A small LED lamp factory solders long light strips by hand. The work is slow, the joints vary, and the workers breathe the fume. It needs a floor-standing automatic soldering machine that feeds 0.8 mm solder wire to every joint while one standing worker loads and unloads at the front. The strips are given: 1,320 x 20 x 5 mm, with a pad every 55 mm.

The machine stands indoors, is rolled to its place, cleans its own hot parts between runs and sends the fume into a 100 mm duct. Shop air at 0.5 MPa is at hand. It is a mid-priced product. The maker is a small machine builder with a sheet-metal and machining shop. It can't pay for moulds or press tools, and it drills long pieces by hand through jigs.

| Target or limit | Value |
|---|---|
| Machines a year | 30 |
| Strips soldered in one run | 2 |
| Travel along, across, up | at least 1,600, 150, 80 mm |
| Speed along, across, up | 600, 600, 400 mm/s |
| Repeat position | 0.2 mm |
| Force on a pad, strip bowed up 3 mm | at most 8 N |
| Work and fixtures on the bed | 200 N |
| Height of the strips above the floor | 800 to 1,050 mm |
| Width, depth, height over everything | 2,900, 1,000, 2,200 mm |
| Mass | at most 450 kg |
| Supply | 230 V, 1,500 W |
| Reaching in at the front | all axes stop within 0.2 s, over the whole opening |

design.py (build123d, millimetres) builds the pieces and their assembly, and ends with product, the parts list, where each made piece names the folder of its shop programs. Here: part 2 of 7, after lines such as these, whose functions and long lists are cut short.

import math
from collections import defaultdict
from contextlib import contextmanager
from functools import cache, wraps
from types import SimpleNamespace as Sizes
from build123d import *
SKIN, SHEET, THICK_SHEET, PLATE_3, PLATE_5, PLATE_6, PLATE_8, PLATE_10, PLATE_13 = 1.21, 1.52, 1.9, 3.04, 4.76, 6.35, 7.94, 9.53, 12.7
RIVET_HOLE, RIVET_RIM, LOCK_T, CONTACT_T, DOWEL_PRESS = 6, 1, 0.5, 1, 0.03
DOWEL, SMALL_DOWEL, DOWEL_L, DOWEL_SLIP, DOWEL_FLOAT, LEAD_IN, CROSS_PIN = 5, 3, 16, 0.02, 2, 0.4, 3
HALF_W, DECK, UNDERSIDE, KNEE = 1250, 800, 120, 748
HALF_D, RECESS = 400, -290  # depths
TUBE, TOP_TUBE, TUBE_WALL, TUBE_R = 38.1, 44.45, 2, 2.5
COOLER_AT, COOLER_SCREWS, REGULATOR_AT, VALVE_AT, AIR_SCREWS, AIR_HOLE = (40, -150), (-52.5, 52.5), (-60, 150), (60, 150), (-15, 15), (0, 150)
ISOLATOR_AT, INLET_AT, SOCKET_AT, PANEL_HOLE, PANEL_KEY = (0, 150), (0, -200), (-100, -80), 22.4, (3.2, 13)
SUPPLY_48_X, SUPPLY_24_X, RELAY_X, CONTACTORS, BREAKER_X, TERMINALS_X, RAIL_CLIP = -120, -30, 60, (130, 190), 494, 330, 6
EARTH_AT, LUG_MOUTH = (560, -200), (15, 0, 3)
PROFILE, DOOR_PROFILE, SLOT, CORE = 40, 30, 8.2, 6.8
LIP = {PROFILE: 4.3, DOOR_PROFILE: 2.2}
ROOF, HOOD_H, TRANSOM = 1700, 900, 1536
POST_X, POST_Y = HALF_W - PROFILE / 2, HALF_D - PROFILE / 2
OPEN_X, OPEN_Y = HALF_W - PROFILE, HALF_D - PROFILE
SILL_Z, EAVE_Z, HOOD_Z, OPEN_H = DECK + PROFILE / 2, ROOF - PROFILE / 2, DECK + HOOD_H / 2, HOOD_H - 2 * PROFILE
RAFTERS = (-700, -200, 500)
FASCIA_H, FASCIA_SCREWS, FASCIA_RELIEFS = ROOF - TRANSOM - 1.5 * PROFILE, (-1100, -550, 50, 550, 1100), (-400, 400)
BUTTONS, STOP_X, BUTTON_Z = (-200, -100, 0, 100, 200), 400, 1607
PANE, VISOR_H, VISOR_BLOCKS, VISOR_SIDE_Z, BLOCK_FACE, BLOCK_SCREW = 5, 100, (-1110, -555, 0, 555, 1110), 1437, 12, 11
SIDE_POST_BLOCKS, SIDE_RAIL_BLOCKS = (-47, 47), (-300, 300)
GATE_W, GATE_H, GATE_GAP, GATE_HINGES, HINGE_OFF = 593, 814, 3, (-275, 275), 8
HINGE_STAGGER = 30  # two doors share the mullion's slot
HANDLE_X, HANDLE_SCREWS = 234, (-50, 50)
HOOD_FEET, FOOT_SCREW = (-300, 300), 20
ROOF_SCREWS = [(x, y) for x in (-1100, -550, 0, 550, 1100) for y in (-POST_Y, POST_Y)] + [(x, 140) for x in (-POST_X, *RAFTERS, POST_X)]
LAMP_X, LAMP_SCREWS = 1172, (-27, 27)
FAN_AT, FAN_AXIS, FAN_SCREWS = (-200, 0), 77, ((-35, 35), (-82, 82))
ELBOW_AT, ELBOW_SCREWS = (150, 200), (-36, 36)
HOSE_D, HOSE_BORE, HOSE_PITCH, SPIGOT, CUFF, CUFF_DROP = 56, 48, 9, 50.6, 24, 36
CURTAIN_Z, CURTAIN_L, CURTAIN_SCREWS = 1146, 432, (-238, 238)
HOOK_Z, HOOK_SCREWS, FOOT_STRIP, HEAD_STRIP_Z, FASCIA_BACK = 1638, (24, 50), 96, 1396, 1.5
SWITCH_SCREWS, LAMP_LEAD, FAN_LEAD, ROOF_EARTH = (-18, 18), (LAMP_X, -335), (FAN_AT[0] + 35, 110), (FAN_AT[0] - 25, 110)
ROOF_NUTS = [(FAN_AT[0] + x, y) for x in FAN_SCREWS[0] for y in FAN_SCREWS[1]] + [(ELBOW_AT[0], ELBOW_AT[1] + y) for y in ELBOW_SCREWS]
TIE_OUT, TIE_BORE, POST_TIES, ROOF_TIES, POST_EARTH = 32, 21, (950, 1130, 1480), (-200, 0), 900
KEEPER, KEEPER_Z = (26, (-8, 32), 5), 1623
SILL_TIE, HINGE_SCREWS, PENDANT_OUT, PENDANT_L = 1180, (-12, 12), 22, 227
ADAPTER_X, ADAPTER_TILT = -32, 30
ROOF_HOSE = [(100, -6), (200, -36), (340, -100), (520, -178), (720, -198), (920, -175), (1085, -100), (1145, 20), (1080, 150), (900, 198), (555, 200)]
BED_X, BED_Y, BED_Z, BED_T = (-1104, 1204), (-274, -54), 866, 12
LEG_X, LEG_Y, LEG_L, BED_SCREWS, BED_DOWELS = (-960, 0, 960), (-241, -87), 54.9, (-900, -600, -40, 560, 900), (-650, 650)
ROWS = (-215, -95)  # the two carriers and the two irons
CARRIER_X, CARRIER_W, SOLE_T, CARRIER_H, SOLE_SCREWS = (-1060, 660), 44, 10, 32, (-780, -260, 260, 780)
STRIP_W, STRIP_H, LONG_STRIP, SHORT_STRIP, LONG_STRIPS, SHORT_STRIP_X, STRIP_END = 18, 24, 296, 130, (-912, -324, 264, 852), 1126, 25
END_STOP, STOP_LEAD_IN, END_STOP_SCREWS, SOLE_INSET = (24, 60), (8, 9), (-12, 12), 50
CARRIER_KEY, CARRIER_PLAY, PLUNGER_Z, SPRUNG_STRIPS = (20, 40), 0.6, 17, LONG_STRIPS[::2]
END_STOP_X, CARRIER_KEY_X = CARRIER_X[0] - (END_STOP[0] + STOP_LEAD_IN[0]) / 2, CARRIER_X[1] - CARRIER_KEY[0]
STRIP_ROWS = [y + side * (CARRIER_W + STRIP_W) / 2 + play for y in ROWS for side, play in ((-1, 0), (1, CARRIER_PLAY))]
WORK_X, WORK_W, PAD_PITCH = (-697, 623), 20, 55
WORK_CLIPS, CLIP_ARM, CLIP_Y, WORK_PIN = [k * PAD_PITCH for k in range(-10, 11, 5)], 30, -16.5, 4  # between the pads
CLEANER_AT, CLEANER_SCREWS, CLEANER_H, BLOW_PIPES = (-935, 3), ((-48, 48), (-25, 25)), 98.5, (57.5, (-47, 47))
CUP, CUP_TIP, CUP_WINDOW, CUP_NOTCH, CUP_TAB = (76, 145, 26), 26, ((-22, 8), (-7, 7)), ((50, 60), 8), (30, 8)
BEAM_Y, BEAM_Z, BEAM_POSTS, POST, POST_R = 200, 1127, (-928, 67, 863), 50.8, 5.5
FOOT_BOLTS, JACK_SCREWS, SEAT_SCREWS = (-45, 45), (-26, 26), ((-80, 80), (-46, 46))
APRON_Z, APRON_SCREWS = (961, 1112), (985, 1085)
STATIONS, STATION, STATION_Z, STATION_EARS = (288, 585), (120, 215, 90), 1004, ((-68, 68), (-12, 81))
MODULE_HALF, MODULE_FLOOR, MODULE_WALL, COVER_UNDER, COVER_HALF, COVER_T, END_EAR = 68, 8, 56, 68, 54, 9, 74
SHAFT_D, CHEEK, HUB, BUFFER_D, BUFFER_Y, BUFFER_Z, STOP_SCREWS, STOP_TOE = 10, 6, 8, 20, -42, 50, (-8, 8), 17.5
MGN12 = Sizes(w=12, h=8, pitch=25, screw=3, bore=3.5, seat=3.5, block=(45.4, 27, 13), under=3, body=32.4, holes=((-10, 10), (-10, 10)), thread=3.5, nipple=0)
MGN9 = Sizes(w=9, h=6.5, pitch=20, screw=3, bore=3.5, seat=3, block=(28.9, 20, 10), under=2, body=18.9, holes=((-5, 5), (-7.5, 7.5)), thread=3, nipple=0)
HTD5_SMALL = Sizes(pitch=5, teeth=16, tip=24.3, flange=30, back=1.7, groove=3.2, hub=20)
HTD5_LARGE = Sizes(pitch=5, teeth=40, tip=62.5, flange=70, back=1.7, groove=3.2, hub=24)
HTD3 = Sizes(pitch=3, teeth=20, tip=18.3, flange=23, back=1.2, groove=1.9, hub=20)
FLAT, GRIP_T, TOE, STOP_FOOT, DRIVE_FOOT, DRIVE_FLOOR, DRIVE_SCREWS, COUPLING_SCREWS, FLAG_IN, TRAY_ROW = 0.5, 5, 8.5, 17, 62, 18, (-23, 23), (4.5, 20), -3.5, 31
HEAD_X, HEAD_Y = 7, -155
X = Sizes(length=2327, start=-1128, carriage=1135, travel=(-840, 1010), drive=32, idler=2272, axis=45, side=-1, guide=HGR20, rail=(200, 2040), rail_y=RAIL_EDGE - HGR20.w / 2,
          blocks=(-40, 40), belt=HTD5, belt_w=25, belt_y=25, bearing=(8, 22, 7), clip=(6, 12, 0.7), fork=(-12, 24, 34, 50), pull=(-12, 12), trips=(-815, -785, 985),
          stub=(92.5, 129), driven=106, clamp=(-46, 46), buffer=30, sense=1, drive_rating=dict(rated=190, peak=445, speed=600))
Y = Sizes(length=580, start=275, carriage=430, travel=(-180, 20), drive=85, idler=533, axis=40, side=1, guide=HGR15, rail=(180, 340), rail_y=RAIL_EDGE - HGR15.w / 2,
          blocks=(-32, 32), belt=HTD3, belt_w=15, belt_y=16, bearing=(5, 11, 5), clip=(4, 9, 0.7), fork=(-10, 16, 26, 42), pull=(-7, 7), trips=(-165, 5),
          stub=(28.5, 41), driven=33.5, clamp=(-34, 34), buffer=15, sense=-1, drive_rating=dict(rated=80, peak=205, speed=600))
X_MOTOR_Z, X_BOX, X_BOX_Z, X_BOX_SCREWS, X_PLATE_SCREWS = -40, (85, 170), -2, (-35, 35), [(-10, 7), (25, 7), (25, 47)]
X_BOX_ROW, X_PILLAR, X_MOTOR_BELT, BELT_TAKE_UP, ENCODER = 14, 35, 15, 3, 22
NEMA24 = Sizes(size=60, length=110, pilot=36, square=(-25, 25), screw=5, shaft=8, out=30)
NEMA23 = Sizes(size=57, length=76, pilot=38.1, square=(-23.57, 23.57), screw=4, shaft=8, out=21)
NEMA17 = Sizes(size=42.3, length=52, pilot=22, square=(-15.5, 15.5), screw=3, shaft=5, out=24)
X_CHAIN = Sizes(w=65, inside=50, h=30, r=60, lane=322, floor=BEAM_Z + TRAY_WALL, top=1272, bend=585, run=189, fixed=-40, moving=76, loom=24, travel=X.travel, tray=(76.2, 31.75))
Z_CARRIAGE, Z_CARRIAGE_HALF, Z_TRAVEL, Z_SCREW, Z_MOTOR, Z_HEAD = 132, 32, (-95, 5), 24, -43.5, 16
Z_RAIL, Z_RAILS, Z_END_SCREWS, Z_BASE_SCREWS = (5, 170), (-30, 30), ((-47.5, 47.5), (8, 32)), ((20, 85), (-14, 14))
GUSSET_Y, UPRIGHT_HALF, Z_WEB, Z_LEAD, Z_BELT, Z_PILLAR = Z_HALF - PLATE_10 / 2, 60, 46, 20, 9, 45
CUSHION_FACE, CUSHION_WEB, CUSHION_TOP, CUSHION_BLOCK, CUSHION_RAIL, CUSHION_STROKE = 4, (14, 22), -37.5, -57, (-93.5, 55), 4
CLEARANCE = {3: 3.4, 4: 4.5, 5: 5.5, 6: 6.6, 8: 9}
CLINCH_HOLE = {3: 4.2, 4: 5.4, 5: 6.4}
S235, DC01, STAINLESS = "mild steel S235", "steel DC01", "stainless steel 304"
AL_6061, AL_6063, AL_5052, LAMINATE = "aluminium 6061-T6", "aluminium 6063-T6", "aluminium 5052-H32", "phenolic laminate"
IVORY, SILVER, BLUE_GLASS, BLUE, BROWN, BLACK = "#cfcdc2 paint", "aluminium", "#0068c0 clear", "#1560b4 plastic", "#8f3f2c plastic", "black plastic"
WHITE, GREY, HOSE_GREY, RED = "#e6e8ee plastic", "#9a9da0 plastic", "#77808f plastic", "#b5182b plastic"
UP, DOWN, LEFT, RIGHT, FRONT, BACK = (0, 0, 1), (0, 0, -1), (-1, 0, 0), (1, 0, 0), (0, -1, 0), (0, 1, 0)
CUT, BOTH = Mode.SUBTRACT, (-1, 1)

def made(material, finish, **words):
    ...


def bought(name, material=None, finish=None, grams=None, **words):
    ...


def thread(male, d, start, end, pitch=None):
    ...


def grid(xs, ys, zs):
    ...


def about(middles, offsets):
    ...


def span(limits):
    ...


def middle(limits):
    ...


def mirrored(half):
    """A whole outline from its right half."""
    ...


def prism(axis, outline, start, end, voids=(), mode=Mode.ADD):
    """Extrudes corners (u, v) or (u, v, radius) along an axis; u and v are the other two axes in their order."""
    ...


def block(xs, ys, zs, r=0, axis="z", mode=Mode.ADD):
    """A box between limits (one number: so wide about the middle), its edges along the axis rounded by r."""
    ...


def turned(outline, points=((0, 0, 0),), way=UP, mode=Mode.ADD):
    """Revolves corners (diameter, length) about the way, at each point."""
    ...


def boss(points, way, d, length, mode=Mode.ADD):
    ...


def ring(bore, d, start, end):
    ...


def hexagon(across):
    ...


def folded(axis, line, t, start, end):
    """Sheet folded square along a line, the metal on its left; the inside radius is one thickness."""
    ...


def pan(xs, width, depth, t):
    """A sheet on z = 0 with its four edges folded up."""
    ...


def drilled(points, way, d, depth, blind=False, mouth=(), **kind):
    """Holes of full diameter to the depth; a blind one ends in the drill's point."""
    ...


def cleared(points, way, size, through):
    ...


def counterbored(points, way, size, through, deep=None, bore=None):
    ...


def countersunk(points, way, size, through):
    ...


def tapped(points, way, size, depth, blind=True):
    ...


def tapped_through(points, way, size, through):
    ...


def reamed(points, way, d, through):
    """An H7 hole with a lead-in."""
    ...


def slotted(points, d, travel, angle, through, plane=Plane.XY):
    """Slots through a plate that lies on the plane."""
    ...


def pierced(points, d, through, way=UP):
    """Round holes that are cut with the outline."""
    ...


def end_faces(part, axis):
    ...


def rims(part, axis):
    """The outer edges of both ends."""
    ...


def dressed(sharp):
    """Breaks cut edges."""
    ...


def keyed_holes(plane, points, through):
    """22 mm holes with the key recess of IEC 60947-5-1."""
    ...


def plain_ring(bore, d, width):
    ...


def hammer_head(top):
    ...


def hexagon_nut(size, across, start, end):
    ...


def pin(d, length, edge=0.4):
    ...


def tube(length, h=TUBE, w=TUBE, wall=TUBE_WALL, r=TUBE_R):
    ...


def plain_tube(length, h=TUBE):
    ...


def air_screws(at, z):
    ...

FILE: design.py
def din_unit(width, height, depth, nose, poles=1):
    """A case whose foot clips over the 35 mm rail of EN 60715."""
    with BuildPart() as case:
        block(width, height, (3, depth - 12))
        block(width, nose, (depth - 12, depth))
        prism("x", mirrored([(17.6, 3), (16.9, 6), (16.9, 6.45), (17.5, 6.45), (17.5, 7.5)]), -width / 2, width / 2, mode=CUT)
        with Locations((0, 0, depth - 12)), GridLocations(width / poles, (height + nose) / 2, poles, 2):
            Cylinder(2, 8, mode=CUT)
    return case.part


@bought("DIN-rail power supply 230 V to 48 V, 10 A, 480 W", "aluminium", SILVER, 1500)
def make_drive_supply():
    return din_unit(86, 125, 132, 95, 6)


@bought("DIN-rail power supply 230 V to 24 V, 5 A, 120 W", "aluminium", SILVER, 600)
def make_control_supply():
    return din_unit(40, 125, 117, 95, 4)


@bought("DIN-rail configurable safety relay 24 V: three two-channel inputs, monitored reset, feedback input, six separate safe outputs with off-delay", "PA6", "#e0b418 plastic", 400)
def make_safety_relay():
    return din_unit(67.5, 100, 118, 60, 10)


@bought("DIN-rail contactor, 3 poles 12 A and a mirror contact, coil 24 V", "PA6", "dark grey plastic", 480)
def make_contactor():
    return din_unit(45, 78, 95, 45, 4)


@bought("DIN-rail circuit breaker with 30 mA residual-current trip, 2 poles, C10, 230 V 10 A", "PA6", WHITE, 220)
def make_circuit_breaker():
    return din_unit(36, 82, 76, 45, 2)


@bought("DIN-rail terminal strip, 24 ways, ten of them earth, 2.5 mm2, 24 A", "PA6", GREY, 260)
def make_terminal_strip():
    return din_unit(150, 50, 58, 16, 24)


@bought("DIN-rail end clip with clamping screw, 6 mm", "PA6", GREY, 7)
def make_rail_clip():
    return din_unit(RAIL_CLIP, 44, 34, 16)


@bought("toothed lock washer DIN 6798 A, M4", "steel", "zinc steel", 0.15)
def make_lock_washer():
    return plain_ring(4.3, 8, LOCK_T)


@bought("toothed contact washer M5, 16 mm wide", "steel", "zinc steel", 1.5)
def make_contact_washer():  # bridges the slot and bites through the anodising
    return plain_ring(5.3, 16, CONTACT_T)


def ring_lug(size):
    with BuildPart() as lug:
        block((-4.5, 10), 9, (0, 1), 4)
        boss([(7, 0, LUG_MOUTH[2])], RIGHT, 6, LUG_MOUTH[0] - 7)
        pierced([(0, 0)], size + 0.3, 1)
    return lug.part


@bought("earth ring lug M4, crimped, 2.5 to 6 mm2", "copper", "nickel", 2)
def make_earth_lug():
    return ring_lug(4)


@bought("earth ring lug M5, crimped, 2.5 to 6 mm2", "copper", "nickel", 2)
def make_hood_earth_lug():
    return ring_lug(5)


@bought("STUD M4x8")
def make_earth_stud():
    with BuildPart() as stud:
        boss([(0, 0, 0)], UP, 4, 8)
    return stud.part


@bought("ISO4032 M4")
def make_earth_nut():
    return hexagon_nut(4, 7, 0, 3.2)


PANEL_THREAD = [thread(True, 22, (0, 0, 0), (0, 0, -12), 1.5)]


@bought("panel nut M22 x 1.5", "brass", "nickel", 6, threads=[thread(False, 22, (0, 0, 0), (0, 0, -5), 1.5)])
def make_panel_nut():
    return hexagon_nut(22, 26, -5, 0)


def panel_barrel(length, sheet=SHEET):
    """The barrel and contacts of a control for a 22 mm hole of IEC 60947-5-1; its nib lies in the key recess."""
    turned([(0, 0), (22, 0), (22, -12), (19, -12), (19, -length), (0, -length)])
    block(PANEL_KEY[0] - 0.2, (0, PANEL_KEY[1] - 0.2), (0.1 - sheet, 0))


@bought("rotary mains isolator switch, 2 poles, 230 V 20 A", "PA6", RED, 110, threads=PANEL_THREAD)
def make_isolator():
    with BuildPart() as switch:
        panel_barrel(45, THICK_SHEET)
        block(48, 48, (0, 6), 4)
        boss([(0, 0, 6)], UP, 36, 10)
        block(10, 40, (16, 30), 3)
    return switch.part


def panel_socket(pins):
    with BuildPart() as socket:
        panel_barrel(24, THICK_SHEET)
        turned([(0, 0), (28, 0), (28, 3), (22, 3), (22, 14), (18, 14), (18, 3), (0, 3)])
        block(2, (8, 9.5), (3, 14))  # key
        boss([(5 * math.sin(2 * math.pi * k / pins), 5 * math.cos(2 * math.pi * k / pins), 3) for k in range(pins)], UP, 2, 9)
    return socket.part


@bought("locking mains inlet socket, 2 poles and earth, 250 V 16 A", "PA6", BLACK, 20, threads=PANEL_THREAD)
def make_mains_inlet():
    return panel_socket(3)


@bought("keyed round connector socket, 9 pins, 24 V 3 A", "zinc", "nickel", 30, threads=PANEL_THREAD)
def make_pendant_socket():
    return panel_socket(9)


@bought("cabinet fan 120 x 38 with finger guard, 24 V 5 W", "PBT", BLACK, 260)
def make_cabinet_fan():
    with BuildPart() as fan:
        block(120, 120, (0, 38), 6)
        turned([(44, 0), (114, 0), (114, 38), (44, 38)], mode=CUT)
        with PolarLocations(39, 7), Locations(Location((0, 0, 19), (40, 0, 0))):
            Box(40, 30, 1.5)
        tapped(grid(COOLER_SCREWS, COOLER_SCREWS, 0), UP, 4, 10)
    return fan.part


@bought("fan filter grille 120 with mat", "ABS", BLACK, 45)
def make_fan_filter():
    with BuildPart() as grille:
        block(124, 124, (0, 8), 6)
        slotted(grid(0, [9 * k for k in range(-5, 6)], 0), 5, 84, 0, 8)
        cleared(grid(COOLER_SCREWS, COOLER_SCREWS, 8), DOWN, 4, 8)
    return grille.part


@bought("air filter regulator with gauge, 0.05 to 0.85 MPa, 6 mm push-in ports", "aluminium", "dark grey paint", 260)
def make_air_regulator():
    with BuildPart() as part:
        block(44, (-20, 36), (0, 3))
        block(40, 40, (3, 46), 3)
        turned([(0, -95), (16, -95), (34, -75), (34, 20), (28, 20), (28, 21), (0, 21)], [(0, 0, 25)], BACK)
        boss([(0, 21, 25)], BACK, 20, 30)
        boss([(0, 0, 46)], UP, 38, 14)
        cleared(air_screws((0, 0), 3), DOWN, 4, 3)
    return part.part


@bought("2/2 solenoid air valve, 24 V 3 W, 6 mm push-in ports", "aluminium", SILVER, 130)
def make_air_valve():
    with BuildPart() as valve:
        block(44, (-12, 36), (0, 3))
        block(40, 24, (3, 36))
        block(28, (-50, -12), (5, 33), 3, "y")
        cleared(air_screws((0, 0), 3), DOWN, 4, 3)
    return valve.part


# ---------------------------------------------------------------- Hood

def quartered(points):
    return [[(c * u + s * v, c * v - s * u) for u, v in points] for c, s in ((1, 0), (0, 1), (-1, 0), (0, -1))]


def slotted_section(size):
    """Outline and voids of the 40 or 30 mm profile with 8 mm slots."""
    face, under, mouth = size / 2, size / 2 - LIP[size], SLOT / 2
    if size == PROFILE:
        half = [(5.5, 7.5), (10, 12), (10, under), (mouth, under), (mouth, face - 1), (5.2, face - 1), (5.2, face), (face - 1, face)]
        voids = quartered([(12.5, 12.5), (17.8, 12.5), (17.8, 17.8), (12.5, 17.8)])
    else:
        half, voids = [(4.25, 6), (8.25, 10), (8.25, under), (mouth, under), (mouth, face), (face - 1, face)], []
    side = [(-u, v) for u, v in reversed(half)] + half
    return [p for quarter in quartered(side) for p in quarter], voids


def profile(size, length, tapped_ends=True, keyholes_z=(), keyholes_y=(), free_ends=False):
    """A length of profile; a key reaches each end screw of the next member through a keyhole."""
    outline, voids = slotted_section(size)
    web = min(abs(v) for u, v in outline if abs(u) < abs(v))

    def on_the_skin(edge):
        across, out, _ = sorted(map(abs, edge.center()))
        return across > SLOT and out > size / 2 - 1

    with BuildPart() as part:
        prism("x", outline, -length / 2, length / 2, voids)
        pierced([(-length / 2, 0, 0)], CORE, length, RIGHT)
        if free_ends:
            dressed(rims(part, Axis.X).filter_by(on_the_skin))
        if tapped_ends:
            tapped([(-length / 2, 0, 0)], RIGHT, 8, 22)
            tapped([(length / 2, 0, 0)], LEFT, 8, 22)
        if keyholes_z:
            drilled(grid(keyholes_z, 0, web), DOWN, 6.2, 2 * web)
        if keyholes_y:
            drilled(grid(keyholes_y, web, 0), FRONT, 6, 2 * web)
    return part.part


POST_JOINTS = (SILL_Z - HOOD_Z, EAVE_Z - HOOD_Z)


@made(AL_6063, SILVER)
def make_front_post():
    return profile(PROFILE, HOOD_H, False, (*POST_JOINTS, TRANSOM - HOOD_Z), POST_JOINTS, free_ends=True)


@made(AL_6063, SILVER)
def make_rear_post():
    return profile(PROFILE, HOOD_H, False, POST_JOINTS, POST_JOINTS, free_ends=True)


@made(AL_6063, SILVER)
def make_front_member():
    return profile(PROFILE, 2 * OPEN_X)


@made(AL_6063, SILVER)
def make_crossed_member():
    return profile(PROFILE, 2 * OPEN_X, keyholes_z=[0], keyholes_y=RAFTERS)


@made(AL_6063, SILVER)
def make_side_member():
    return profile(PROFILE, 2 * OPEN_Y)


@made(AL_6063, SILVER)
def make_mullion():
    return profile(DOOR_PROFILE, OPEN_H)


GATE_JOINTS = [side * (GATE_H - DOOR_PROFILE) / 2 for side in BOTH]


@made(AL_6063, SILVER)
def make_rear_door_stile():
    return profile(DOOR_PROFILE, GATE_H, False, GATE_JOINTS)


@made(AL_6063, SILVER)
def make_hinge_stile():  # the tips of the hinges' screws run into its pairs of holes
    return profile(DOOR_PROFILE, GATE_H, False, GATE_JOINTS, about(about(HINGE_STAGGER, GATE_HINGES), HINGE_SCREWS))


@made(AL_6063, SILVER)
def make_rear_door_bar():
    return profile(DOOR_PROFILE, GATE_W - 2 * DOOR_PROFILE)


SLOT_STRIP = mirrored([(5, 0), (5, -1), (4, -1), (4, -4.35), (4.5, -4.35), (3.7, -6.5), (3, -6.5), (3, -1)])


def slot_strip(length):
    with BuildPart() as strip:
        prism("x", SLOT_STRIP, -length / 2, length / 2)
    return strip.part


@made("PVC", BLUE)
def make_long_slot_strip():
    return slot_strip(2 * OPEN_X)


@made("PVC", BLUE)
def make_side_slot_strip():
    return slot_strip(2 * OPEN_Y)


@made("PVC", BLUE)
def make_post_slot_strip():
    return slot_strip(HOOD_H)


@made("PVC", BLUE)
def make_inner_slot_strip():
    return slot_strip(OPEN_H)


@made("PVC", BLUE)
def make_foot_slot_strip():
    return slot_strip(FOOT_STRIP)


@made("PVC", BLUE)
def make_left_slot_strip():
    return slot_strip(ROOF - HEAD_STRIP_Z)


@made("PVC", BLUE)
def make_right_slot_strip():
    return slot_strip(HOOK_Z - HEAD_STRIP_Z)


@bought("soft end cap for 40 x 40 profile", "TPE", GREY, 2.5)
def make_post_cap():
    with BuildPart() as cap:
        block(PROFILE - 1, PROFILE - 1, (0, SKIN), 2)
        boss([(0, 0, 0)], DOWN, CORE + 0.3, 10)
    return cap.part


@bought("cast corner bracket 35 x 35 x 28 for slotted profile", "aluminium", SILVER, 25)
def make_hood_foot():
    with BuildPart() as foot:
        prism("y", [(0, 0), (35, 0), (35, 4), (4, 35), (0, 35)], -14, 14)
        block((4, 35), 22, (4, 35), mode=CUT)
        cleared([(FOOT_SCREW, 0, 4)], DOWN, 5, 4)
        cleared([(4, 0, PROFILE / 2)], LEFT, 5, 4)
    return foot.part


@bought("quarter-turn panel clip for 8 mm slot, with M5 nut", "PA6", "dark grey plastic", 12)
def make_pane_block():
    with BuildPart() as part:
        hammer_head(-LIP[PROFILE])
        boss([(0, 0, 0)], DOWN, 7.6, LIP[PROFILE])
        block(22, 2 * BLOCK_FACE, (0, 20), 2)
        tapped([(0, BLOCK_FACE, BLOCK_SCREW)], FRONT, 5, 14)
    return part.part


TIE = "quarter-turn cable clip for 8 mm slot, with a tie that lies along or across it"


@bought(TIE, "PA6", BLACK, 3)
def make_tie_block():
    with BuildPart() as part:
        hammer_head(-LIP[PROFILE])
        boss([(0, 0, 0)], DOWN, 7.6, LIP[PROFILE])
        turned([(0, 0), (16, 0), (16, 3), (9, 5), (9, TIE_OUT - TIE_BORE / 2 - SKIN), (0, TIE_OUT - TIE_BORE / 2 - SKIN)])
    return part.part


@bought(TIE, "PA6", BLACK, 0.6)
def make_tie_loop():
    with BuildPart() as loop:
        block(4.8, TIE_BORE + 2 * SKIN, TIE_BORE + 2 * SKIN, 6 + SKIN, "x")
        block(4.8, TIE_BORE, TIE_BORE, 6, "x", CUT)
    return loop.part


@made("acrylic", BLUE_GLASS)
def make_visor():
    top = TRANSOM - PROFILE / 2
    with BuildPart() as pane:
        block(2 * OPEN_X - 3, (-VISOR_H, -1), (0, PANE), 2)
        # Slots let the acrylic grow 1.1 mm each way in 20 K
        slotted(grid(VISOR_BLOCKS, -BLOCK_SCREW, 0) + grid((BLOCK_SCREW - OPEN_X, OPEN_X - BLOCK_SCREW), VISOR_SIDE_Z - top, 0), 6, 2, 0, PANE)
    return pane.part


@made("acrylic", BLUE_GLASS)
def make_side_pane():
    with BuildPart() as pane:
        block(2 * OPEN_Y - 3, OPEN_H - 3, (-PANE / 2, PANE / 2), 2)
        pierced(grid(BLOCK_SCREW - OPEN_Y, SIDE_POST_BLOCKS, -PANE / 2) + grid(SIDE_RAIL_BLOCKS, (BLOCK_SCREW - OPEN_H / 2, OPEN_H / 2 - BLOCK_SCREW), -PANE / 2), 6, PANE)
    return pane.part


@made("acrylic", BLUE_GLASS)
def make_rear_pane():
    with BuildPart() as pane:
        block(GATE_W - 46, GATE_H - 50, PANE)
        pierced(grid(HANDLE_X, HANDLE_SCREWS, -PANE / 2), 6, PANE)
    return pane.part


@bought("glazing channel for 8 mm slot and 5 mm pane", "rubber", "#1560b4 rubber", 70)
def make_glazing_channel():
    with BuildPart() as channel:
        block(GATE_W - 42, GATE_H - 46, SLOT)
        block(GATE_W - 46, GATE_H - 50, PANE, mode=CUT)
        block(GATE_W - 2 * DOOR_PROFILE, GATE_H - 2 * DOOR_PROFILE, SLOT, mode=CUT)
    return channel.part


HINGE = "butt hinge for slotted profile, 48 mm, with stop at 90 degrees"


def hinge_leaf(side, knuckles, screw, slot, rows=0):
    block((side * 7, side * 27), 48, (0, 4), 2)
    for start, end in knuckles:
        boss([(0, start, HINGE_OFF)], BACK, 12, end - start)
        block((side * 3.5, side * 9), (start, end), (0, HINGE_OFF))
    slotted(grid(side * screw, rows, 0), CLEARANCE[5], slot, 0, 4)


@bought(HINGE, "zinc", SILVER, 45)
def make_hinge_fixed_leaf():
    with BuildPart() as leaf:
        hinge_leaf(-1, [(-24, -12.1), (12.1, 24)], 19, 5)
        boss([(0, -24, HINGE_OFF)], BACK, 6, 48)
        block((-11, -7), 24.2, (0, HINGE_OFF), mode=CUT)
    return leaf.part


@bought(HINGE, "zinc", SILVER, 35)
def make_hinge_moving_leaf():
    with BuildPart() as leaf:
        hinge_leaf(1, [(-12, 12)], 16.5, 1, HINGE_SCREWS)
        prism("y", [(0, HINGE_OFF), (3, HINGE_OFF), (3, HINGE_OFF + 9), (-HINGE_OFF, HINGE_OFF + 9), (-HINGE_OFF, HINGE_OFF + 7), (0, HINGE_OFF + 7)], -12, 12)  # stop finger
        pierced([(0, -12, HINGE_OFF)], 6.1, 24, BACK)
    return leaf.part


@made(AL_5052, SILVER)
def make_hinge_packer():  # between a 30 mm stile and a hinge on a 40 mm post
    with BuildPart() as packer:
        block(22, 48, (0, PLATE_5), 2)
        pierced(grid(0, HINGE_SCREWS, 0), 6, PLATE_5)
    return packer.part


@bought("aluminium bar handle, 100 mm centres, M5", "aluminium", SILVER, 70)
def make_rear_handle():
    with BuildPart() as handle:
        block(24, 116, (0, 36), 4, "x")
        block(24, 84, (-5, 28), 4, "x", CUT)
        tapped(grid(0, HANDLE_SCREWS, 0), UP, 5, 12)
    return handle.part


@made(AL_5052, SILVER)
def make_handle_plate():
    with BuildPart() as plate:
        block(45, 14, (0, PLATE_3), 1.5)
        pierced([(0, 0)], CLEARANCE[5], PLATE_3)
    return plate.part


@bought("magnetic double door catch, 25 N a door, with two coded two-channel safety reed switches, 24 V", "ABS", BLACK, 45)
def make_door_switch():
    with BuildPart() as switch:
        prism("x", [(10, 0), (10, 6), (-22, 6), (-22, 12), (-48, 12), (-48, 0)], -30, 30)
        cleared(grid(SWITCH_SCREWS, 0, 6), DOWN, 5, 6)
    return switch.part


@bought("steel strike with coded actuator magnet for the door catch, for an 8 mm slot", "steel", "zinc steel", 40)
def make_door_keeper():
    width, ends, t = KEEPER
    with BuildPart() as keeper:
        block(width, ends, (0, t), 2)
        block(SLOT - 0.2, (12, ends[1] - 2), (-2, 0))  # its rib lies in the stile's slot
        cleared([(0, 0, t)], DOWN, 5, t)
    return keeper.part


@made(DC01, IVORY)
def make_fascia():  # masked under its screws' heads, which bond it to transom and eave
    with BuildPart() as fascia:
        folded("x", [(30, FASCIA_H), (0, FASCIA_H), (0, 0), (30, 0)], SHEET, 1 - OPEN_X, OPEN_X - 1)
        with Locations(grid(FASCIA_RELIEFS, 0, (0, FASCIA_H))):  # relief slits divide the long flanges
            Box(SHEET, 2 * PROFILE, 5 * SHEET, mode=CUT)
        keyed_holes(Plane.XZ.offset(-SHEET), [(x, BUTTON_Z - TRANSOM - PROFILE / 2) for x in (*BUTTONS, STOP_X)], SHEET)
        pierced(grid(FASCIA_SCREWS, PROFILE / 2 - FASCIA_BACK, 0), 6, FASCIA_H)
    return fascia.part


BUTTON = "pushbutton switch 22 mm, 1 NO, 24 V 3 A"


@bought(BUTTON, "brass", "chrome", 30, threads=PANEL_THREAD)
def make_button_bezel():
    with BuildPart() as bezel:
        panel_barrel(34)
        turned([(23.4, 0), (30, 0), (30, 7), (28, 10), (23.4, 10)])
        boss([(0, 0, 0)], UP, 24, 2)
    return bezel.part


def button_cap():
    with BuildPart() as cap:
        turned([(0, 2), (23.2, 2), (23.2, 10), (20, 11), (0, 11.5)])
    return cap.part


@bought(BUTTON, "PC", "#12703a plastic", 3)
def make_green_button():
    return button_cap()


@bought(BUTTON, "PC", "#dba63c plastic", 3)
def make_yellow_button():
    return button_cap()


@bought(BUTTON, "PC", RED, 3)
def make_red_button():
    return button_cap()


@bought(BUTTON, "PC", "#124c9e plastic", 3)
def make_blue_button():
    return button_cap()


STOP = "emergency stop switch 22 mm, mushroom 40, 2 NC, 24 V 3 A"


@bought(STOP, "brass", "chrome", 40, threads=PANEL_THREAD)
def make_stop_bezel():
    with BuildPart() as bezel:
        panel_barrel(34)
        turned([(0, 0), (30, 0), (30, 12), (14, 12), (14, 29), (0, 29)])
    return bezel.part


@bought(STOP, "PC", RED, 10)
def make_stop_mushroom():
    with BuildPart() as cap:
        turned([(14, 12), (24, 12), (24, 18), (40, 19), (40, 26), (34, 30), (18, 31), (14, 29)])
    return cap.part


@made(DC01, IVORY)
def make_roof():  # masked under its screws' heads, which bond eaves and rafters to it
    x, y = HALF_W - 4, HALF_D - 2
    with BuildPart() as roof:
        prism("z", mirrored([(OPEN_X - 1, -y), (OPEN_X - 1, 1 - OPEN_Y, 1), (x, 1 - OPEN_Y), (x, OPEN_Y - 1), (OPEN_X - 1, OPEN_Y - 1, 1), (OPEN_X - 1, y)]), 0, SKIN)
        dressed(end_faces(roof, Axis.Z)[-1].edges())
        pierced(ROOF_SCREWS + grid(about(LAMP_X, LAMP_SCREWS), -POST_Y, 0), 6, SKIN)
        pierced(ROOF_NUTS, CLINCH_HOLE[4], SKIN)
        pierced([ROOF_EARTH], 4, SKIN)
        pierced([ELBOW_AT], HOSE_BORE + 4, SKIN)
        pierced([LAMP_LEAD, FAN_LEAD], 16, SKIN)
    return roof.part


LAMP = "three-colour LED signal lamp 50 mm on a folding foot, 24 V 3 W"


@bought(LAMP, "ABS", WHITE, 140)
def make_lamp_foot():
    with BuildPart() as foot:
        block((-50, 36), 38, (0, 1.5), 3)
        block(70, 36, (0, 5), 8)
        block(30, 24, (5, 41))
        turned([(0, -13), (12, -13), (12, -11), (26, -11), (30, -15), (42, -15), (44, -12), (44, 12), (42, 15), (0, 15)], [(0, 0, 41)], BACK)
        turned([(0, 58), (23, 58), (23, 100), (30, 112), (46, 118), (50, 124), (50, 146), (54, 147), (54, 158), (0, 158)])
        cleared(grid(LAMP_SCREWS, 0, 5), DOWN, 5, 5)
    return foot.part


@bought(LAMP, "PC", "#d5d6e6 plastic", 60)
def make_lamp_lens():
    with BuildPart() as lens:
        turned([(0, 158), (48, 158), (48, 233), (42, 238), (0, 238)])
    return lens.part


FAN = "inline duct fan 100 mm, 230 V 26 W, 200 m3/h"


@bought(FAN, "PP", WHITE, 1400)
def make_fume_fan():
    half = [(92, 142), (98, 142), (98, 112), (104, 110), (134, 66), (136, 64)]
    with BuildPart() as fan:
        block(96, 184, (-FAN_AXIS, 4 - FAN_AXIS), 6)
        block(90, 80, (-FAN_AXIS, -50))
        block((-34, 44), 70, (50, 102), 9, "y")  # terminal box
        block((-34, 44), 70, (90, 91), mode=CUT)  # the seam of its lid
        block((-33, 43), 68, (90, 91))
        turned([(0, -142), *[(d, -x) for d, x in half[1:]], *half[:0:-1], (0, 142)], way=RIGHT)
        turned([(0, -142), (92, -142), (92, -110), (126, -62), (126, 62), (92, 110), (92, 142), (0, 142)], way=RIGHT, mode=CUT)
        turned([(0, -50), (56, -40), (56, 30), (0, 55)], way=RIGHT)  # motor on its vanes
        block(50, 2, 130)
        block(50, 130, 2)
        cleared(grid(*FAN_SCREWS, 4 - FAN_AXIS), DOWN, 4, 4)
    return fan.part


@bought(FAN, "PP", "#8e1c2c plastic", 30)
def make_fan_band():
    return plain_ring(136, 145, 11)


ADAPTER_WAY = Vector(RIGHT).rotate(Axis.Y, ADAPTER_TILT)

@bought("angled duct reducer 100 to 50 mm with lip seal", "stainless steel", "stainless steel", 200)
def make_duct_adapter():
    ends = Plane((-10, 0, 0), BACK, RIGHT), Plane(ADAPTER_WAY * 17, BACK, ADAPTER_WAY)
    with BuildPart() as reducer:
        for wall, mode in ((0, Mode.ADD), (1, CUT)):
            loft([Face(Wire.make_circle(d / 2 - wall, plane)) for d, plane in zip((100, SPIGOT), ends)], mode=mode)
        beads = [corner for x in (-40, -24) for corner in ((100, x - 3), (103, x - 1), (103, x + 1), (100, x + 3))]
        turned([(98, -52), (100, -52), *beads, (100, -10), (98, -10)], way=RIGHT)
        turned([(SPIGOT - 2, 17), (SPIGOT, 17), (SPIGOT, 40), (HOSE_BORE - 1, 44), (HOSE_BORE - 3, 44), (SPIGOT - 2, 40)], way=ADAPTER_WAY)
    return reducer.part


@bought("flanged hose elbow 50 mm", "PP", GREY, 60)
def make_roof_elbow():
    with BuildPart() as elbow:
        block(60, 88, (0, 3), 10)
        turned([(0, -30), (SPIGOT, -30), (SPIGOT, 0), (56, 0), (56, 54), (48, 58), (0, 58)])
        turned([(0, 0), (SPIGOT, 0), (SPIGOT, 58), (HOSE_BORE - 1, 62), (0, 62)], [(0, 0, HOSE_D / 2 + 0.5)], RIGHT)
        pierced([(0, 0, -30)], HOSE_BORE - 3, 83)
        pierced([(0, 0, HOSE_D / 2 + 0.5)], HOSE_BORE - 5, 62, RIGHT)
        cleared(grid(0, ELBOW_SCREWS, 3), DOWN, 4, 3)
    return elbow.part


def corrugated(points, first, last, cuff=30, runs_on=False):
    """A ribbed hose through the points, with a straight, smooth cuff at each end but one that runs on."""
    start, end = Vector(points[0]), Vector(points[-1])
    with BuildLine() as path:
        Line(start, start + Vector(first) * cuff)
        Spline(start + Vector(first) * cuff, *points[1:-1], end - Vector(last) * cuff, tangents=(first, last))
        Line(end - Vector(last) * cuff, end)
    line = path.wire()
    steps = 2 * round(line.length / HOSE_PITCH)
    across, outside, inside = Vector(BACK), [], []
    for k in range(steps + 1):
        way = line.tangent_at(k / steps)
        across = (across - way * across.dot(way)).normalized()
        plane, smooth = Plane(line.position_at(k / steps), across, way), (k if runs_on else min(k, steps - k)) * HOSE_PITCH / 2 < cuff - 1
        outside.append(Wire.make_circle((HOSE_D - (2 if smooth else 5 * (k % 2))) / 2, plane))
        if k % 2 == 0:
            inside.append(Wire.make_circle(HOSE_BORE / 2, plane))
    rings = outside + inside[::-1] + outside[:1]
    with BuildPart() as hose:
        add(Solid(Shell([Face.make_surface_from_curves(a.edge(), b.edge()) for a, b in zip(rings, rings[1:])])).fix(), clean=False)
    return hose.part


@bought("corrugated fume hose 50 mm, 2.4 m", "TPE", "#aab2c0 plastic", 480)
def make_roof_hose():
    lying = HOSE_D / 2 + 0.5 - FAN_AXIS
    way = [ADAPTER_WAY * 18, *[(x - ADAPTER_X, y, lying + 2) for x, y in ROOF_HOSE], (ELBOW_AT[0] + 36 - ADAPTER_X, ELBOW_AT[1], lying)]
    return corrugated(way, ADAPTER_WAY, LEFT)


CURTAIN = "safety light curtain bar, 400 mm field, 24 V 3 W"
CURTAIN_WINDOW = [(15, 10), (15, 26), (13, 28), (13, 8)]


@bought(CURTAIN, "aluminium", "#d9a80f paint", 380)
def make_curtain_bar():
    with BuildPart() as bar:
        block(30, CURTAIN_L, (3, 33), 3, "y")
        prism("y", CURTAIN_WINDOW, -CURTAIN_L / 2, CURTAIN_L / 2, mode=CUT)
        for side in BOTH:
            block(20, (side * CURTAIN_L / 2, side * (CURTAIN_L / 2 - 8)), (8, 28), mode=CUT)
    return bar.part


@bought(CURTAIN, "PC", "#2a1012 plastic", 15)
def make_curtain_window():
    with BuildPart() as window:
        prism("y", CURTAIN_WINDOW, -CURTAIN_L / 2, CURTAIN_L / 2)
    return window.part


@bought(CURTAIN, "PA6", BLACK, 20)
def make_curtain_end():
    with BuildPart() as end:
        block(31, (CURTAIN_L / 2, CURTAIN_L / 2 + 12), (0, 34), 2, "y")
        block(20, (CURTAIN_L / 2 - 8, CURTAIN_L / 2), (8, 28))
        block(26, (CURTAIN_L / 2 + 6, CURTAIN_SCREWS[1] + 11), (0, 3), 2)
        cleared([(0, CURTAIN_SCREWS[1], 3)], DOWN, 5, 3)
    return end.part


@made(STAINLESS, "stainless steel")
def make_pendant_hook():
    with BuildPart() as hook:
        folded("x", [(-32, 9), (-32, -THICK_SHEET), (0, -THICK_SHEET), (0, ROOF - HOOK_Z)], THICK_SHEET, -17, 17)
        pierced(grid(0, 0, HOOK_SCREWS), CLEARANCE[5], THICK_SHEET, FRONT)
    return hook.part


PENDANT = "teach pendant with display and keypad, 24 V 2 W"


@bought(PENDANT, "ABS", "#8d93a3 plastic", 380)
def make_pendant_case():
    with BuildPart() as case:
        prism("z", mirrored([(36, -PENDANT_L, 12), (36, -128, 30), (55, -104, 16), (55, -18, 14)]), -15, 15)
        chamfer(case.edges().group_by(Axis.Z)[-1], 3)
        block(82, (-88, -36), (14, 15), 3, mode=CUT)
    return case.part


@bought(PENDANT, "ABS", BLACK, 10)
def make_pendant_loop():
    with BuildPart() as loop:
        prism("z", mirrored([(26, 7, 12), (26, -18), (19, -18), (19, 0, 2)]), -4, 4)
    return loop.part


PLUG_KNEE, PLUG_WAY, PLUG_BOOT = Vector(0, -PENDANT_L - 11), Vector(0, -1, 1).normalized(), 16


@bought(PENDANT, "PA6", BLACK, 10)
def make_pendant_plug():
    with BuildPart() as plug:
        turned([(0, 0), (26, 0), (26, 5), (20, 5), (20, 16), (16, 19), (0, 19)], [(0, -PENDANT_L, 0)], FRONT)
        turned([(0, 0), (13, 0), (9, PLUG_BOOT), (0, PLUG_BOOT)], [PLUG_KNEE], PLUG_WAY)
    return plug.part


@bought(PENDANT, "glass", "#23253a plastic", 30)
def make_pendant_display():
    with BuildPart() as display:
        block(82, (-88, -36), (14, 14.8), 3)
    return display.part


@bought(PENDANT, "PET", "#6f93bd plastic", 10)
def make_pendant_keypad():
    with BuildPart() as keypad:
        block(60, (-216, -102), (15, 15.5), 4)
        with Locations((0, -159, 16)), GridLocations(14, 15.5, 4, 7):
            Box(10, 10, 1)
    return keypad.part


# ---------------------------------------------------------------- Bed, fixtures, posts and controllers

def strip_screws(length):
    return STRIP_END - length / 2, length / 2 - STRIP_END


@made(S235, IVORY)
def make_bed_leg():
    return plain_tube(LEG_L)


@made(S235, IVORY)
def make_leg_foot():
    with BuildPart() as foot:
        block(60, 60, (0, PLATE_5), 5)
    return foot.part


@made(S235, IVORY)
def make_bed_bar():
    with BuildPart() as bar:
        block(LEG_X[-1] - LEG_X[0] + TUBE, TUBE, (-PLATE_6, 0))
        tapped_through(grid(BED_SCREWS, 0, 0), DOWN, 6, PLATE_6)
        reamed(grid(BED_DOWELS, 0, 0), DOWN, 6 - DOWEL_PRESS, PLATE_6)
    return bar.part


@bought("ISO2338 6x16")
def make_bed_dowel():
    return pin(6, 16)


@made(LAMINATE, BROWN)
def make_bed():
    with BuildPart() as bed:
        block(BED_X, BED_Y, (0, BED_T))
        countersunk(grid(BED_SCREWS, LEG_Y, BED_T), DOWN, 6, BED_T)
        reamed([(x, y, 0) for x, y in zip(BED_DOWELS, LEG_Y)], UP, 6.1, BED_T)
        tapped_through(grid(about(LONG_STRIPS, strip_screws(LONG_STRIP)) + about(SHORT_STRIP_X, strip_screws(SHORT_STRIP)), STRIP_ROWS, BED_T), DOWN, 5, BED_T)
        tapped_through(grid((END_STOP_X, CARRIER_KEY_X), about(ROWS, END_STOP_SCREWS), BED_T), DOWN, 5, BED_T)
    return bed.part


def locating_strip(length, plunger=False):
    with BuildPart() as strip:
        block(length, STRIP_W, (0, STRIP_H))
        countersunk(grid(strip_screws(length), 0, STRIP_H), DOWN, 5, STRIP_H)
        if plunger:
            tapped_through([(0, STRIP_W / 2, PLUNGER_Z)], FRONT, 6, STRIP_W)
    return strip.part


@made(LAMINATE, BROWN)
def make_long_locating_strip():
    return locating_strip(LONG_STRIP)


@made(LAMINATE, BROWN)
def make_short_locating_strip():
    return locating_strip(SHORT_STRIP)


@made(LAMINATE, BROWN)
def make_plunger_strip():
    return locating_strip(LONG_STRIP, plunger=True)


@bought("ball plunger M6 x 14, 1 mm stroke, 15 N, with a locking patch", "stainless steel", "stainless steel", 2, threads=[thread(True, 6, (0, 0, 0), (0, 0, 14))])
def make_ball_plunger():  # presses the carrier against the front strips, its ball pushed in by 0.4 mm
    with BuildPart() as plunger:
        turned([(0, 0), (4.6, 0), (6, 0.7), (6, 14), (0, 14)])
        with Locations((0, 0, 1.75 - CARRIER_PLAY)):
            Sphere(1.75, rotation=(90, 0, 0))
        prism("z", hexagon(3), 11, 14, mode=CUT)
    return plunger.part


@made(LAMINATE, BROWN)
def make_carrier_stop():  # its bevel leads the carrier's end down
    (length, width), (back, down) = END_STOP, STOP_LEAD_IN
    with BuildPart() as stop:
        prism("y", [(-length, 0), (0, 0), (0, STRIP_H - down), (-back, STRIP_H), (-length, STRIP_H)], -width / 2, width / 2)
        countersunk(grid(END_STOP_X - CARRIER_X[0], END_STOP_SCREWS, STRIP_H), DOWN, 5, STRIP_H)
    return stop.part


@made(LAMINATE, "#1c1d21 plastic")
def make_carrier_key():  # lies where the sole is cut back: a carrier turned end for end does not go down
    with BuildPart() as key:
        block(*CARRIER_KEY, (0, SOLE_T - 1))
        countersunk(grid(0, END_STOP_SCREWS, SOLE_T - 1), DOWN, 5, SOLE_T - 1)
    return key.part


WORK_STATIONS = about(middle(WORK_X) - middle(CARRIER_X), WORK_CLIPS)
WORK_PINS = grid(WORK_STATIONS, (WORK_W + WORK_PIN) / 2, CARRIER_H) + [(WORK_X[0] - WORK_PIN / 2 - middle(CARRIER_X), 0, CARRIER_H)]
CLIP_SCREWS = grid(about(-CLIP_ARM, WORK_STATIONS), CLIP_Y, CARRIER_H)


@made(LAMINATE, "#1c1d21 plastic")
def make_carrier():
    with BuildPart() as carrier:
        block(span(CARRIER_X), CARRIER_W, (0, CARRIER_H))
        tapped(grid(SOLE_SCREWS, 0, 0), UP, 5, 13)
        tapped(CLIP_SCREWS, DOWN, 3, 10)
        reamed(WORK_PINS, DOWN, WORK_PIN - DOWEL_PRESS, CARRIER_H)
    return carrier.part


@made(LAMINATE, "#7d7030 plastic")
def make_carrier_sole():
    with BuildPart() as sole:
        block((-span(CARRIER_X) / 2, span(CARRIER_X) / 2 - SOLE_INSET), CARRIER_W, (-SOLE_T, 0))
        countersunk(grid(SOLE_SCREWS, 0, -SOLE_T), UP, 5, SOLE_T)
    return sole.part


@bought("ISO2338 4x35")
def make_work_pin():  # the work's rear edge and left end lie against these
    return pin(WORK_PIN, 35)


@bought("side-pressing board clip for solder pallets, 0.5 mm spring strip, 2 N", "stainless steel", "stainless steel", 1, flexible=True)
def make_work_clip():  # its sloping nose presses the work down and against the pins; free, it stands 2.5 mm further in
    with BuildPart() as clip:
        prism("x", [(-4, 0), (3.9, 0), (3.9, 4.5), (3.4, 4.5), (3.4, 0.5), (-4, 0.5)], -4.5, 4.5)
        block((0, CLIP_ARM - 4), (3.4, 3.9), (0.8, 4.5))
        prism("x", [(3.4, 0.8), (3.9, 0.8), (3.9, 2.1), (7.7, 5.9), (4.9, 8.7), (4.55, 8.35), (7, 5.9), (3.4, 2.3)], CLIP_ARM - 4, CLIP_ARM + 4)
        pierced([(0, 0)], CLEARANCE[3], 0.5)
    return clip.part


@bought("LED light bar to be soldered", "FR4", "#a39d6c plastic", 150, prop=True)
def make_workpiece():
    with BuildPart() as bar:
        block(span(WORK_X), WORK_W, (0, 5))
        with Locations((0, 0, 6)), GridLocations(PAD_PITCH, 0, span(WORK_X) // PAD_PITCH, 1):
            Box(9, 12, 2)
    return bar.part


@made(S235, "black paint")
def make_cleaner_base():
    with BuildPart() as base:
        block(132, 112, (0, PLATE_5), 4)
        pierced(grid(*CLEANER_SCREWS, 0), 5, PLATE_5)
        tapped_through(grid(*BLOW_PIPES, PLATE_5), DOWN, 5, PLATE_5)
    return base.part


@made(S235, "black paint")
def make_cleaner_post():
    return plain_tube(CLEANER_H)


def tabbed_plate():
    """A sheet of the box's size, with a tab folded up outside each of its walls."""
    width, high = CUP_TAB
    block(*CUP[:2], (0, SKIN), 2)
    for axis, size in zip("yx", CUP):
        half = size / 2 + 2 * SKIN
        folded(axis, [(-half, high), (-half, 0), (half, 0), (half, high)], SKIN, -width / 2, width / 2)


@made(DC01, "black paint")
def make_cleaner_seat():
    with BuildPart() as plate:
        tabbed_plate()
    return plate.part


@made(DC01, "blackened steel")
def make_cleaner_box():  # lifts out of its seat to be emptied; the jets come in by two notches
    (near, far), deep = CUP_NOTCH
    with BuildPart() as box:
        pan((-CUP[0] / 2, CUP[0] / 2), *CUP[1:], SKIN)
        for side in BOTH:
            block((CUP_TIP, CUP[0]), (side * near, side * far), (CUP[2] - deep, CUP[2]), mode=CUT)
    return box.part


@made(DC01, "blackened steel")
def make_cleaner_lid():  # each tip goes 10 mm down through a window, with its needle
    with BuildPart() as lid:
        tabbed_plate()
        for y in ROWS:
            block(about(CUP_TIP, CUP_WINDOW[0]), about(y - HEAD_Y, CUP_WINDOW[1]), (0, SKIN), 4, mode=CUT)
    return lid.part


@bought("bendable copper blow pipe 4 mm on an M5 foot, 6 mm push-in port", "copper", "black paint", 25, threads=[thread(True, 5, (0, 0, 0), (0, 0, -4))])
def make_blow_pipe():  # blows 22 degrees down onto the tip, under the lid
    with BuildPart() as pipe:
        with BuildLine(Plane.XZ) as path:
            FilletPolyline((0, 20), (0, 131), (-18, 123.7), radius=10)
        with BuildSketch(Plane.XY.offset(20)):
            Circle(2)
            Circle(1.2, mode=CUT)
        sweep(path=path.line)
        turned([(0, -4), (5, -4), (5, 0), (11, 0), (11, 20), (0, 20)])
        boss([(0, 0, 12)], RIGHT, 10, 14)
        pierced([(0, 0, 11)], 2.4, 9)
        pierced([(-1.5, 0, 12)], 6, 16, RIGHT)
    return pipe.part


POST_L = BEAM_Z - PLATE_13 - DECK - PLATE_13


@made(S235, IVORY)
def make_beam_post():
    with BuildPart() as post:
        tube(POST_L, POST, POST, PLATE_5, POST_R)
        tapped_through(grid(about(-(DECK + BEAM_Z) / 2, APRON_SCREWS), 0, POST / 2), DOWN, 4, PLATE_5)
    return post.part


@made(S235, IVORY)
def make_post_foot():
    with BuildPart() as foot:
        block(120, 120, (0, PLATE_13), 6)
        cleared(grid(FOOT_BOLTS, FOOT_BOLTS, PLATE_13) + [(0, 0, PLATE_13)], DOWN, 8, PLATE_13)
        tapped_through(grid(JACK_SCREWS, FOOT_BOLTS, PLATE_13), DOWN, 8, PLATE_13)
    return foot.part


@made(S235, IVORY)
def make_post_head():
    with BuildPart() as head:
        prism("z", mirrored([(107, -MODULE_HALF, 3), (107, MODULE_HALF, 3), (25, MODULE_HALF, 10), (25, X_CHAIN.lane - BEAM_Y + 20, 3)]), -PLATE_13, 0)
        cleared(grid(*SEAT_SCREWS, 0), DOWN, 5, PLATE_13)
        tapped_through([(0, X_CHAIN.lane - BEAM_Y, 0)], DOWN, 4, PLATE_13)
    return head.part


APRON_SLOT, STATION_SCREWS = 26, grid(about(STATIONS, STATION_EARS[0]), STATION_EARS[1], -PLATE_3)


@made(S235, "#b4b6b8 paint")
def make_apron():
    with BuildPart() as apron:
        block((BEAM_POSTS[1] - 20, BEAM_POSTS[2] + 20), about(-STATION_Z, APRON_Z), (-PLATE_3, 0), 3)
        pierced(grid(BEAM_POSTS[1:], about(-STATION_Z, APRON_SCREWS), -PLATE_3), 5.5, PLATE_3)
        slotted([(x + APRON_SLOT / 2, y) for x, y, _ in STATION_SCREWS], CLEARANCE[4], APRON_SLOT, 0, PLATE_3, Plane.XY.offset(-PLATE_3))
    return apron.part


HEATER = "induction soldering controller, 230 V 150 W, 450 C, with fuse and sensor cut-out"


@bought(HEATER, "aluminium", SILVER, 2100)
def make_controller_case():
    with BuildPart() as case:
        block(*STATION[:2], (0, STATION[2]), 3)
        for y in STATION_EARS[1]:
            block(148, about(y, (-6, 6)), (0, 7), 2)
        boss([(0, -STATION[1] / 2, 30)], FRONT, 16, 14)  # five-pin socket: shield, sensor, heater
        tapped_through(grid(*STATION_EARS, 0), UP, 4, 7)
    return case.part


@bought(HEATER, "PC", "#0d0d0f plastic", 40)
def make_controller_front():
    with BuildPart() as front:
        block(STATION[0] - 7, STATION[1] - 7, (0, 1), 2)
    return front.part


@bought(HEATER, "glass", "#7f9a98 plastic", 15)
def make_controller_display():
    with BuildPart() as display:
        block(57, 39, (0, 1), 2)
    return display.part


@bought(HEATER, "PC", "#c9c36a plastic", 1)
def make_controller_key():
    with BuildPart() as key:
        turned([(0, 0), (12, 0), (11, 1.5), (0, 1.5)])
    return key.part


@bought(HEATER, "PC", "#7c1420 plastic", 0.4)
def make_controller_rocker():
    with BuildPart() as rocker:
        prism("x", [(-10, 0), (10, 0), (10, 0.8), (0, 0.8), (-10, 1.5)], -8, 8)
    return rocker.part


# ---------------------------------------------------------------- Motors, guides, pulleys and belts

def motor_case(m, length=None, cap=0):
    """A stepper's case behind its NEMA face on z = 0; cap is the length of its encoder or brake."""
    length, half = length or m.length, m.size / 2
    stack = length - cap
    with BuildPart() as case:
        for corner, start, end in ((0.06, -9, 0), (0.15, 9 - stack, -9), (0.06, -stack, 9 - stack)):
            cut = half - corner * m.size
            prism("z", mirrored([(cut, -half), (half, -cut), (half, cut), (cut, half)]), start, end)
        if cap:
            block(m.size - 2, m.size - 2, (-length, -stack), 8)
        boss([(0, 0, 0)], UP, m.pilot, 1.6)
        block((half - 1, half + 7), 16, (1 - stack, 9 - stack))  # keyed socket
        turned([(0, 12 - stack), (0.55 * m.size, 12 - stack), (0.55 * m.size, -12), (m.shaft + 0.1, -12), (m.shaft + 0.1, 2), (0, 2)], mode=CUT)
        tapped(grid(m.square, m.square, 0), DOWN, m.screw, 7)
    return case.part


def motor_rotor(m, stack):
    core = 0.55 * m.size - 0.6
    with BuildPart() as rotor:
        turned([(0, 12.2 - stack), (core, 12.2 - stack), (core, -12.2), (m.shaft, -12.2), (m.shaft, m.out - 0.5), (m.shaft - 1, m.out), (0, m.out)])
        block((m.shaft / 2 - FLAT, m.shaft), m.shaft, (6, m.out), mode=CUT)
    return rotor.part


X_MOTOR = "closed-loop stepper motor 60 mm, 3 N m, 5 A, 48 V, tapped flange, 1000-line encoder"
Y_MOTOR = "closed-loop stepper motor NEMA 23, 2 N m, 4 A, 48 V, tapped flange, 1000-line encoder"
Z_STEPPER = "stepper motor NEMA 23, 1.2 N m, 3 A, 48 V, tapped flange, with power-off brake"
FEED_MOTOR = "stepper motor NEMA 17, 0.4 N m, 1.5 A, 48 V"


@bought(X_MOTOR, "steel", "black paint", 1150)
def make_x_motor_stator():
    return motor_case(NEMA24, cap=ENCODER)


@bought(X_MOTOR, "steel", "steel", 400)
def make_x_motor_rotor():
    return motor_rotor(NEMA24, NEMA24.length - ENCODER)


@bought(Y_MOTOR, "steel", "black paint", 900)
def make_y_motor_stator():
    return motor_case(NEMA23, NEMA23.length + ENCODER, cap=ENCODER)


@bought(Y_MOTOR, "steel", "steel", 280)
def make_y_motor_rotor():
    return motor_rotor(NEMA23, NEMA23.length)


@bought(Z_STEPPER, "steel", "black paint", 850)
def make_z_motor_stator():
    return motor_case(NEMA23, 86, cap=30)


@bought(Z_STEPPER, "steel", "steel", 180)
def make_z_motor_rotor():
    return motor_rotor(NEMA23, 56)


@bought(FEED_MOTOR, "steel", "black paint", 280)
def make_feed_motor_stator():
    return motor_case(NEMA17)


@bought(FEED_MOTOR, "steel", "steel", 85)
def make_feed_motor_rotor():
    return motor_rotor(NEMA17, NEMA17.length)


def rail_holes(guide, length, start=0):
    count = int((length - guide.w) // guide.pitch)
    return [start + (length - count * guide.pitch) / 2 + k * guide.pitch for k in range(count + 1)]


def rail_section(guide, play=0):
    w, h = guide.w / 2 + play, guide.h
    return mirrored([(w, 0), (w, 0.45 * h), (0.8 * w, 0.55 * h), (0.8 * w, 0.65 * h), (w, 0.75 * h), (w, h + play)])


def guide_rail(guide, length):
    with BuildPart() as rail:
        prism("x", rail_section(guide), 0, length)
        counterbored(grid(rail_holes(guide, length), 0, guide.h), DOWN, guide.screw, guide.h, guide.h - guide.seat, guide.bore)
    return rail.part


def guide_block(guide):
    length, width, top = guide.block
    with BuildPart() as part:
        block(guide.body, width, (guide.under, top))
        block(length, width - 1, (guide.under, top - 1))  # ball returns and wiper seals
        if guide.nipple:  # angled up, toward the grease hole in the cover
            boss([(length / 2, 0, top - 6)], RIGHT, 7, guide.nipple)
            turned([(0, 0), (4, 0), (4, 7), (5.5, 8), (5.5, 10), (3, 11), (0, 11)], [(length / 2 + guide.nipple - 3, 0, top - 6)])
        prism("x", rail_section(guide, 0.04), -length, length, mode=CUT)
        tapped(grid(*guide.holes, top), DOWN, guide.screw, guide.thread)
    return part.part


@bought("linear guide HGR20 with sealed HGH20CA blocks and grease nipples", "steel", "steel", 4510)
def make_x_rail():
    return guide_rail(X.guide, X.rail[1])


@bought("linear guide HGR20 with sealed HGH20CA blocks and grease nipples", "steel", "steel", 300)
def make_x_guide_block():
    return guide_block(X.guide)


@bought("linear guide HGR15 with sealed HGH15CA blocks and grease nipples", "steel", "steel", 490)
def make_y_rail():
    return guide_rail(Y.guide, Y.rail[1])


@bought("linear guide HGR15 with sealed HGH15CA blocks and grease nipples", "steel", "steel", 180)
def make_y_guide_block():
    return guide_block(Y.guide)


@bought("miniature linear guide MGN12H", "steel", "steel", 110)
def make_z_rail():
    return guide_rail(MGN12, Z_RAIL[1])


@bought("miniature linear guide MGN12H", "steel", "steel", 54)
def make_z_guide_block():
    return guide_block(MGN12)


@bought("miniature linear guide MGN9C", "steel", "steel", 21)
def make_cushion_rail():
    return guide_rail(MGN9, CUSHION_RAIL[1])


@bought("miniature linear guide MGN9C", "steel", "blackened steel", 16)
def make_cushion_guide_block():
    return guide_block(MGN9)


def hub_middle(width):
    return width / 2 + 2 + HUB / 2


def pulley(belt, width, bore, screw=None, pinned=False):
    """A flanged, toothed pulley about its belt's middle; with a set screw or a cross pin it has a hub toward +z."""
    half = width / 2 + 1
    with BuildPart() as part:
        ring(bore, belt.tip, -half, half)
        with PolarLocations(belt.tip / 2 - 0.17 * belt.groove, belt.teeth, 180 / belt.teeth):
            Cylinder(belt.groove / 2, 2 * half, mode=CUT)
        ring(bore, belt.flange, -half - 1, -half)
        ring(bore, belt.flange, half, half + 1)
        if screw or pinned:
            ring(bore, belt.hub, half + 1, half + 1 + HUB)
        if screw:
            tapped_through([(belt.hub / 2, 0, hub_middle(width))], LEFT, screw, (belt.hub - bore) / 2 + 0.6)
        if pinned:
            drilled([(belt.hub / 2, 0, hub_middle(width))], LEFT, CROSS_PIN, belt.hub)
    return part.part


def belt_loop(belt, width, centres, other=None):
    """Round a pulley at the origin, and a like one or the other at that distance."""
    near, far = belt.tip / 2, (other or belt).tip / 2
    leaving = Vector(RIGHT).rotate(Axis.Z, math.degrees(math.acos((near - far) / centres)))
    with BuildPart() as loop:  # its back only; the teeth lie in the pulleys' grooves
        with BuildSketch():
            for out, mode in ((belt.back, Mode.ADD), (0, CUT)):
                a, b = leaving * (near + out), leaving * (far + out) + (centres, 0)
                with BuildLine():
                    Line(a, b)
                    ThreePointArc(b, (centres + far + out, 0), (b.X, -b.Y))
                    Line((b.X, -b.Y), (a.X, -a.Y))
                    ThreePointArc((a.X, -a.Y), (-near - out, 0), a)
                make_face(mode=mode)
        extrude(amount=width / 2, both=True)
    return loop.part


@bought("timing pulley HTD 5M, 20 teeth, for 25 mm belt, bore 10 with a 3 mm cross hole", "aluminium", SILVER, 55)
def make_x_pulley():
    return pulley(X.belt, X.belt_w, SHAFT_D, pinned=True)


@bought("idler pulley HTD 5M, 20 teeth, for 25 mm belt, bore 22", "aluminium", SILVER, 25)
def make_x_idler():
    return pulley(X.belt, X.belt_w, X.bearing[1] - 0.012)


@bought("timing pulley HTD 3M, 20 teeth, for 15 mm belt, bore 10", "aluminium", SILVER, 14)
def make_y_pulley():
    return pulley(Y.belt, Y.belt_w, SHAFT_D, 4)


@bought("idler pulley HTD 3M, 20 teeth, for 15 mm belt, bore 11", "aluminium", SILVER, 8)
def make_y_idler():
    return pulley(Y.belt, Y.belt_w, Y.bearing[1] - 0.012)


@bought("timing pulley HTD 5M, 16 teeth, for 15 mm belt, bore 8", "steel", "blackened steel", 72)
def make_x_motor_pulley():
    return pulley(HTD5_SMALL, X_MOTOR_BELT, NEMA24.shaft, 4)


@bought("timing pulley HTD 5M, 40 teeth, for 15 mm belt, bore 10 with a 3 mm cross hole", "aluminium", SILVER, 155)
def make_x_input_pulley():
    return pulley(HTD5_LARGE, X_MOTOR_BELT, SHAFT_D, pinned=True)


@bought("timing pulley HTD 3M, 20 teeth, for 9 mm belt, bore 8", "aluminium", SILVER, 13)
def make_z_motor_pulley():
    return pulley(HTD3, Z_BELT, NEMA23.shaft, 3)


@bought("timing pulley HTD 3M, 20 teeth, for 9 mm belt, bore 6", "aluminium", SILVER, 14)
def make_z_input_pulley():
    return pulley(HTD3, Z_BELT, 6, 3)


@bought("steel-corded timing belt HTD 5M, 25 mm", "rubber", "black rubber", 480)
def make_x_belt():
    return belt_loop(X.belt, X.belt_w, X.idler - X.drive)


@bought("steel-corded timing belt HTD 3M, 15 mm", "rubber", "black rubber", 35)
def make_y_belt():
    return belt_loop(Y.belt, Y.belt_w, Y.idler - Y.drive)


@bought("timing belt 315-5M-15", "rubber", "black rubber", 19)
def make_x_motor_belt():
    return belt_loop(HTD5_SMALL, X_MOTOR_BELT, X.axis - X_MOTOR_Z, HTD5_LARGE)


@bought("timing belt 195-3M-9", "rubber", "black rubber", 5)
def make_z_belt():
    return belt_loop(HTD3, Z_BELT, Z_SCREW - Z_MOTOR)
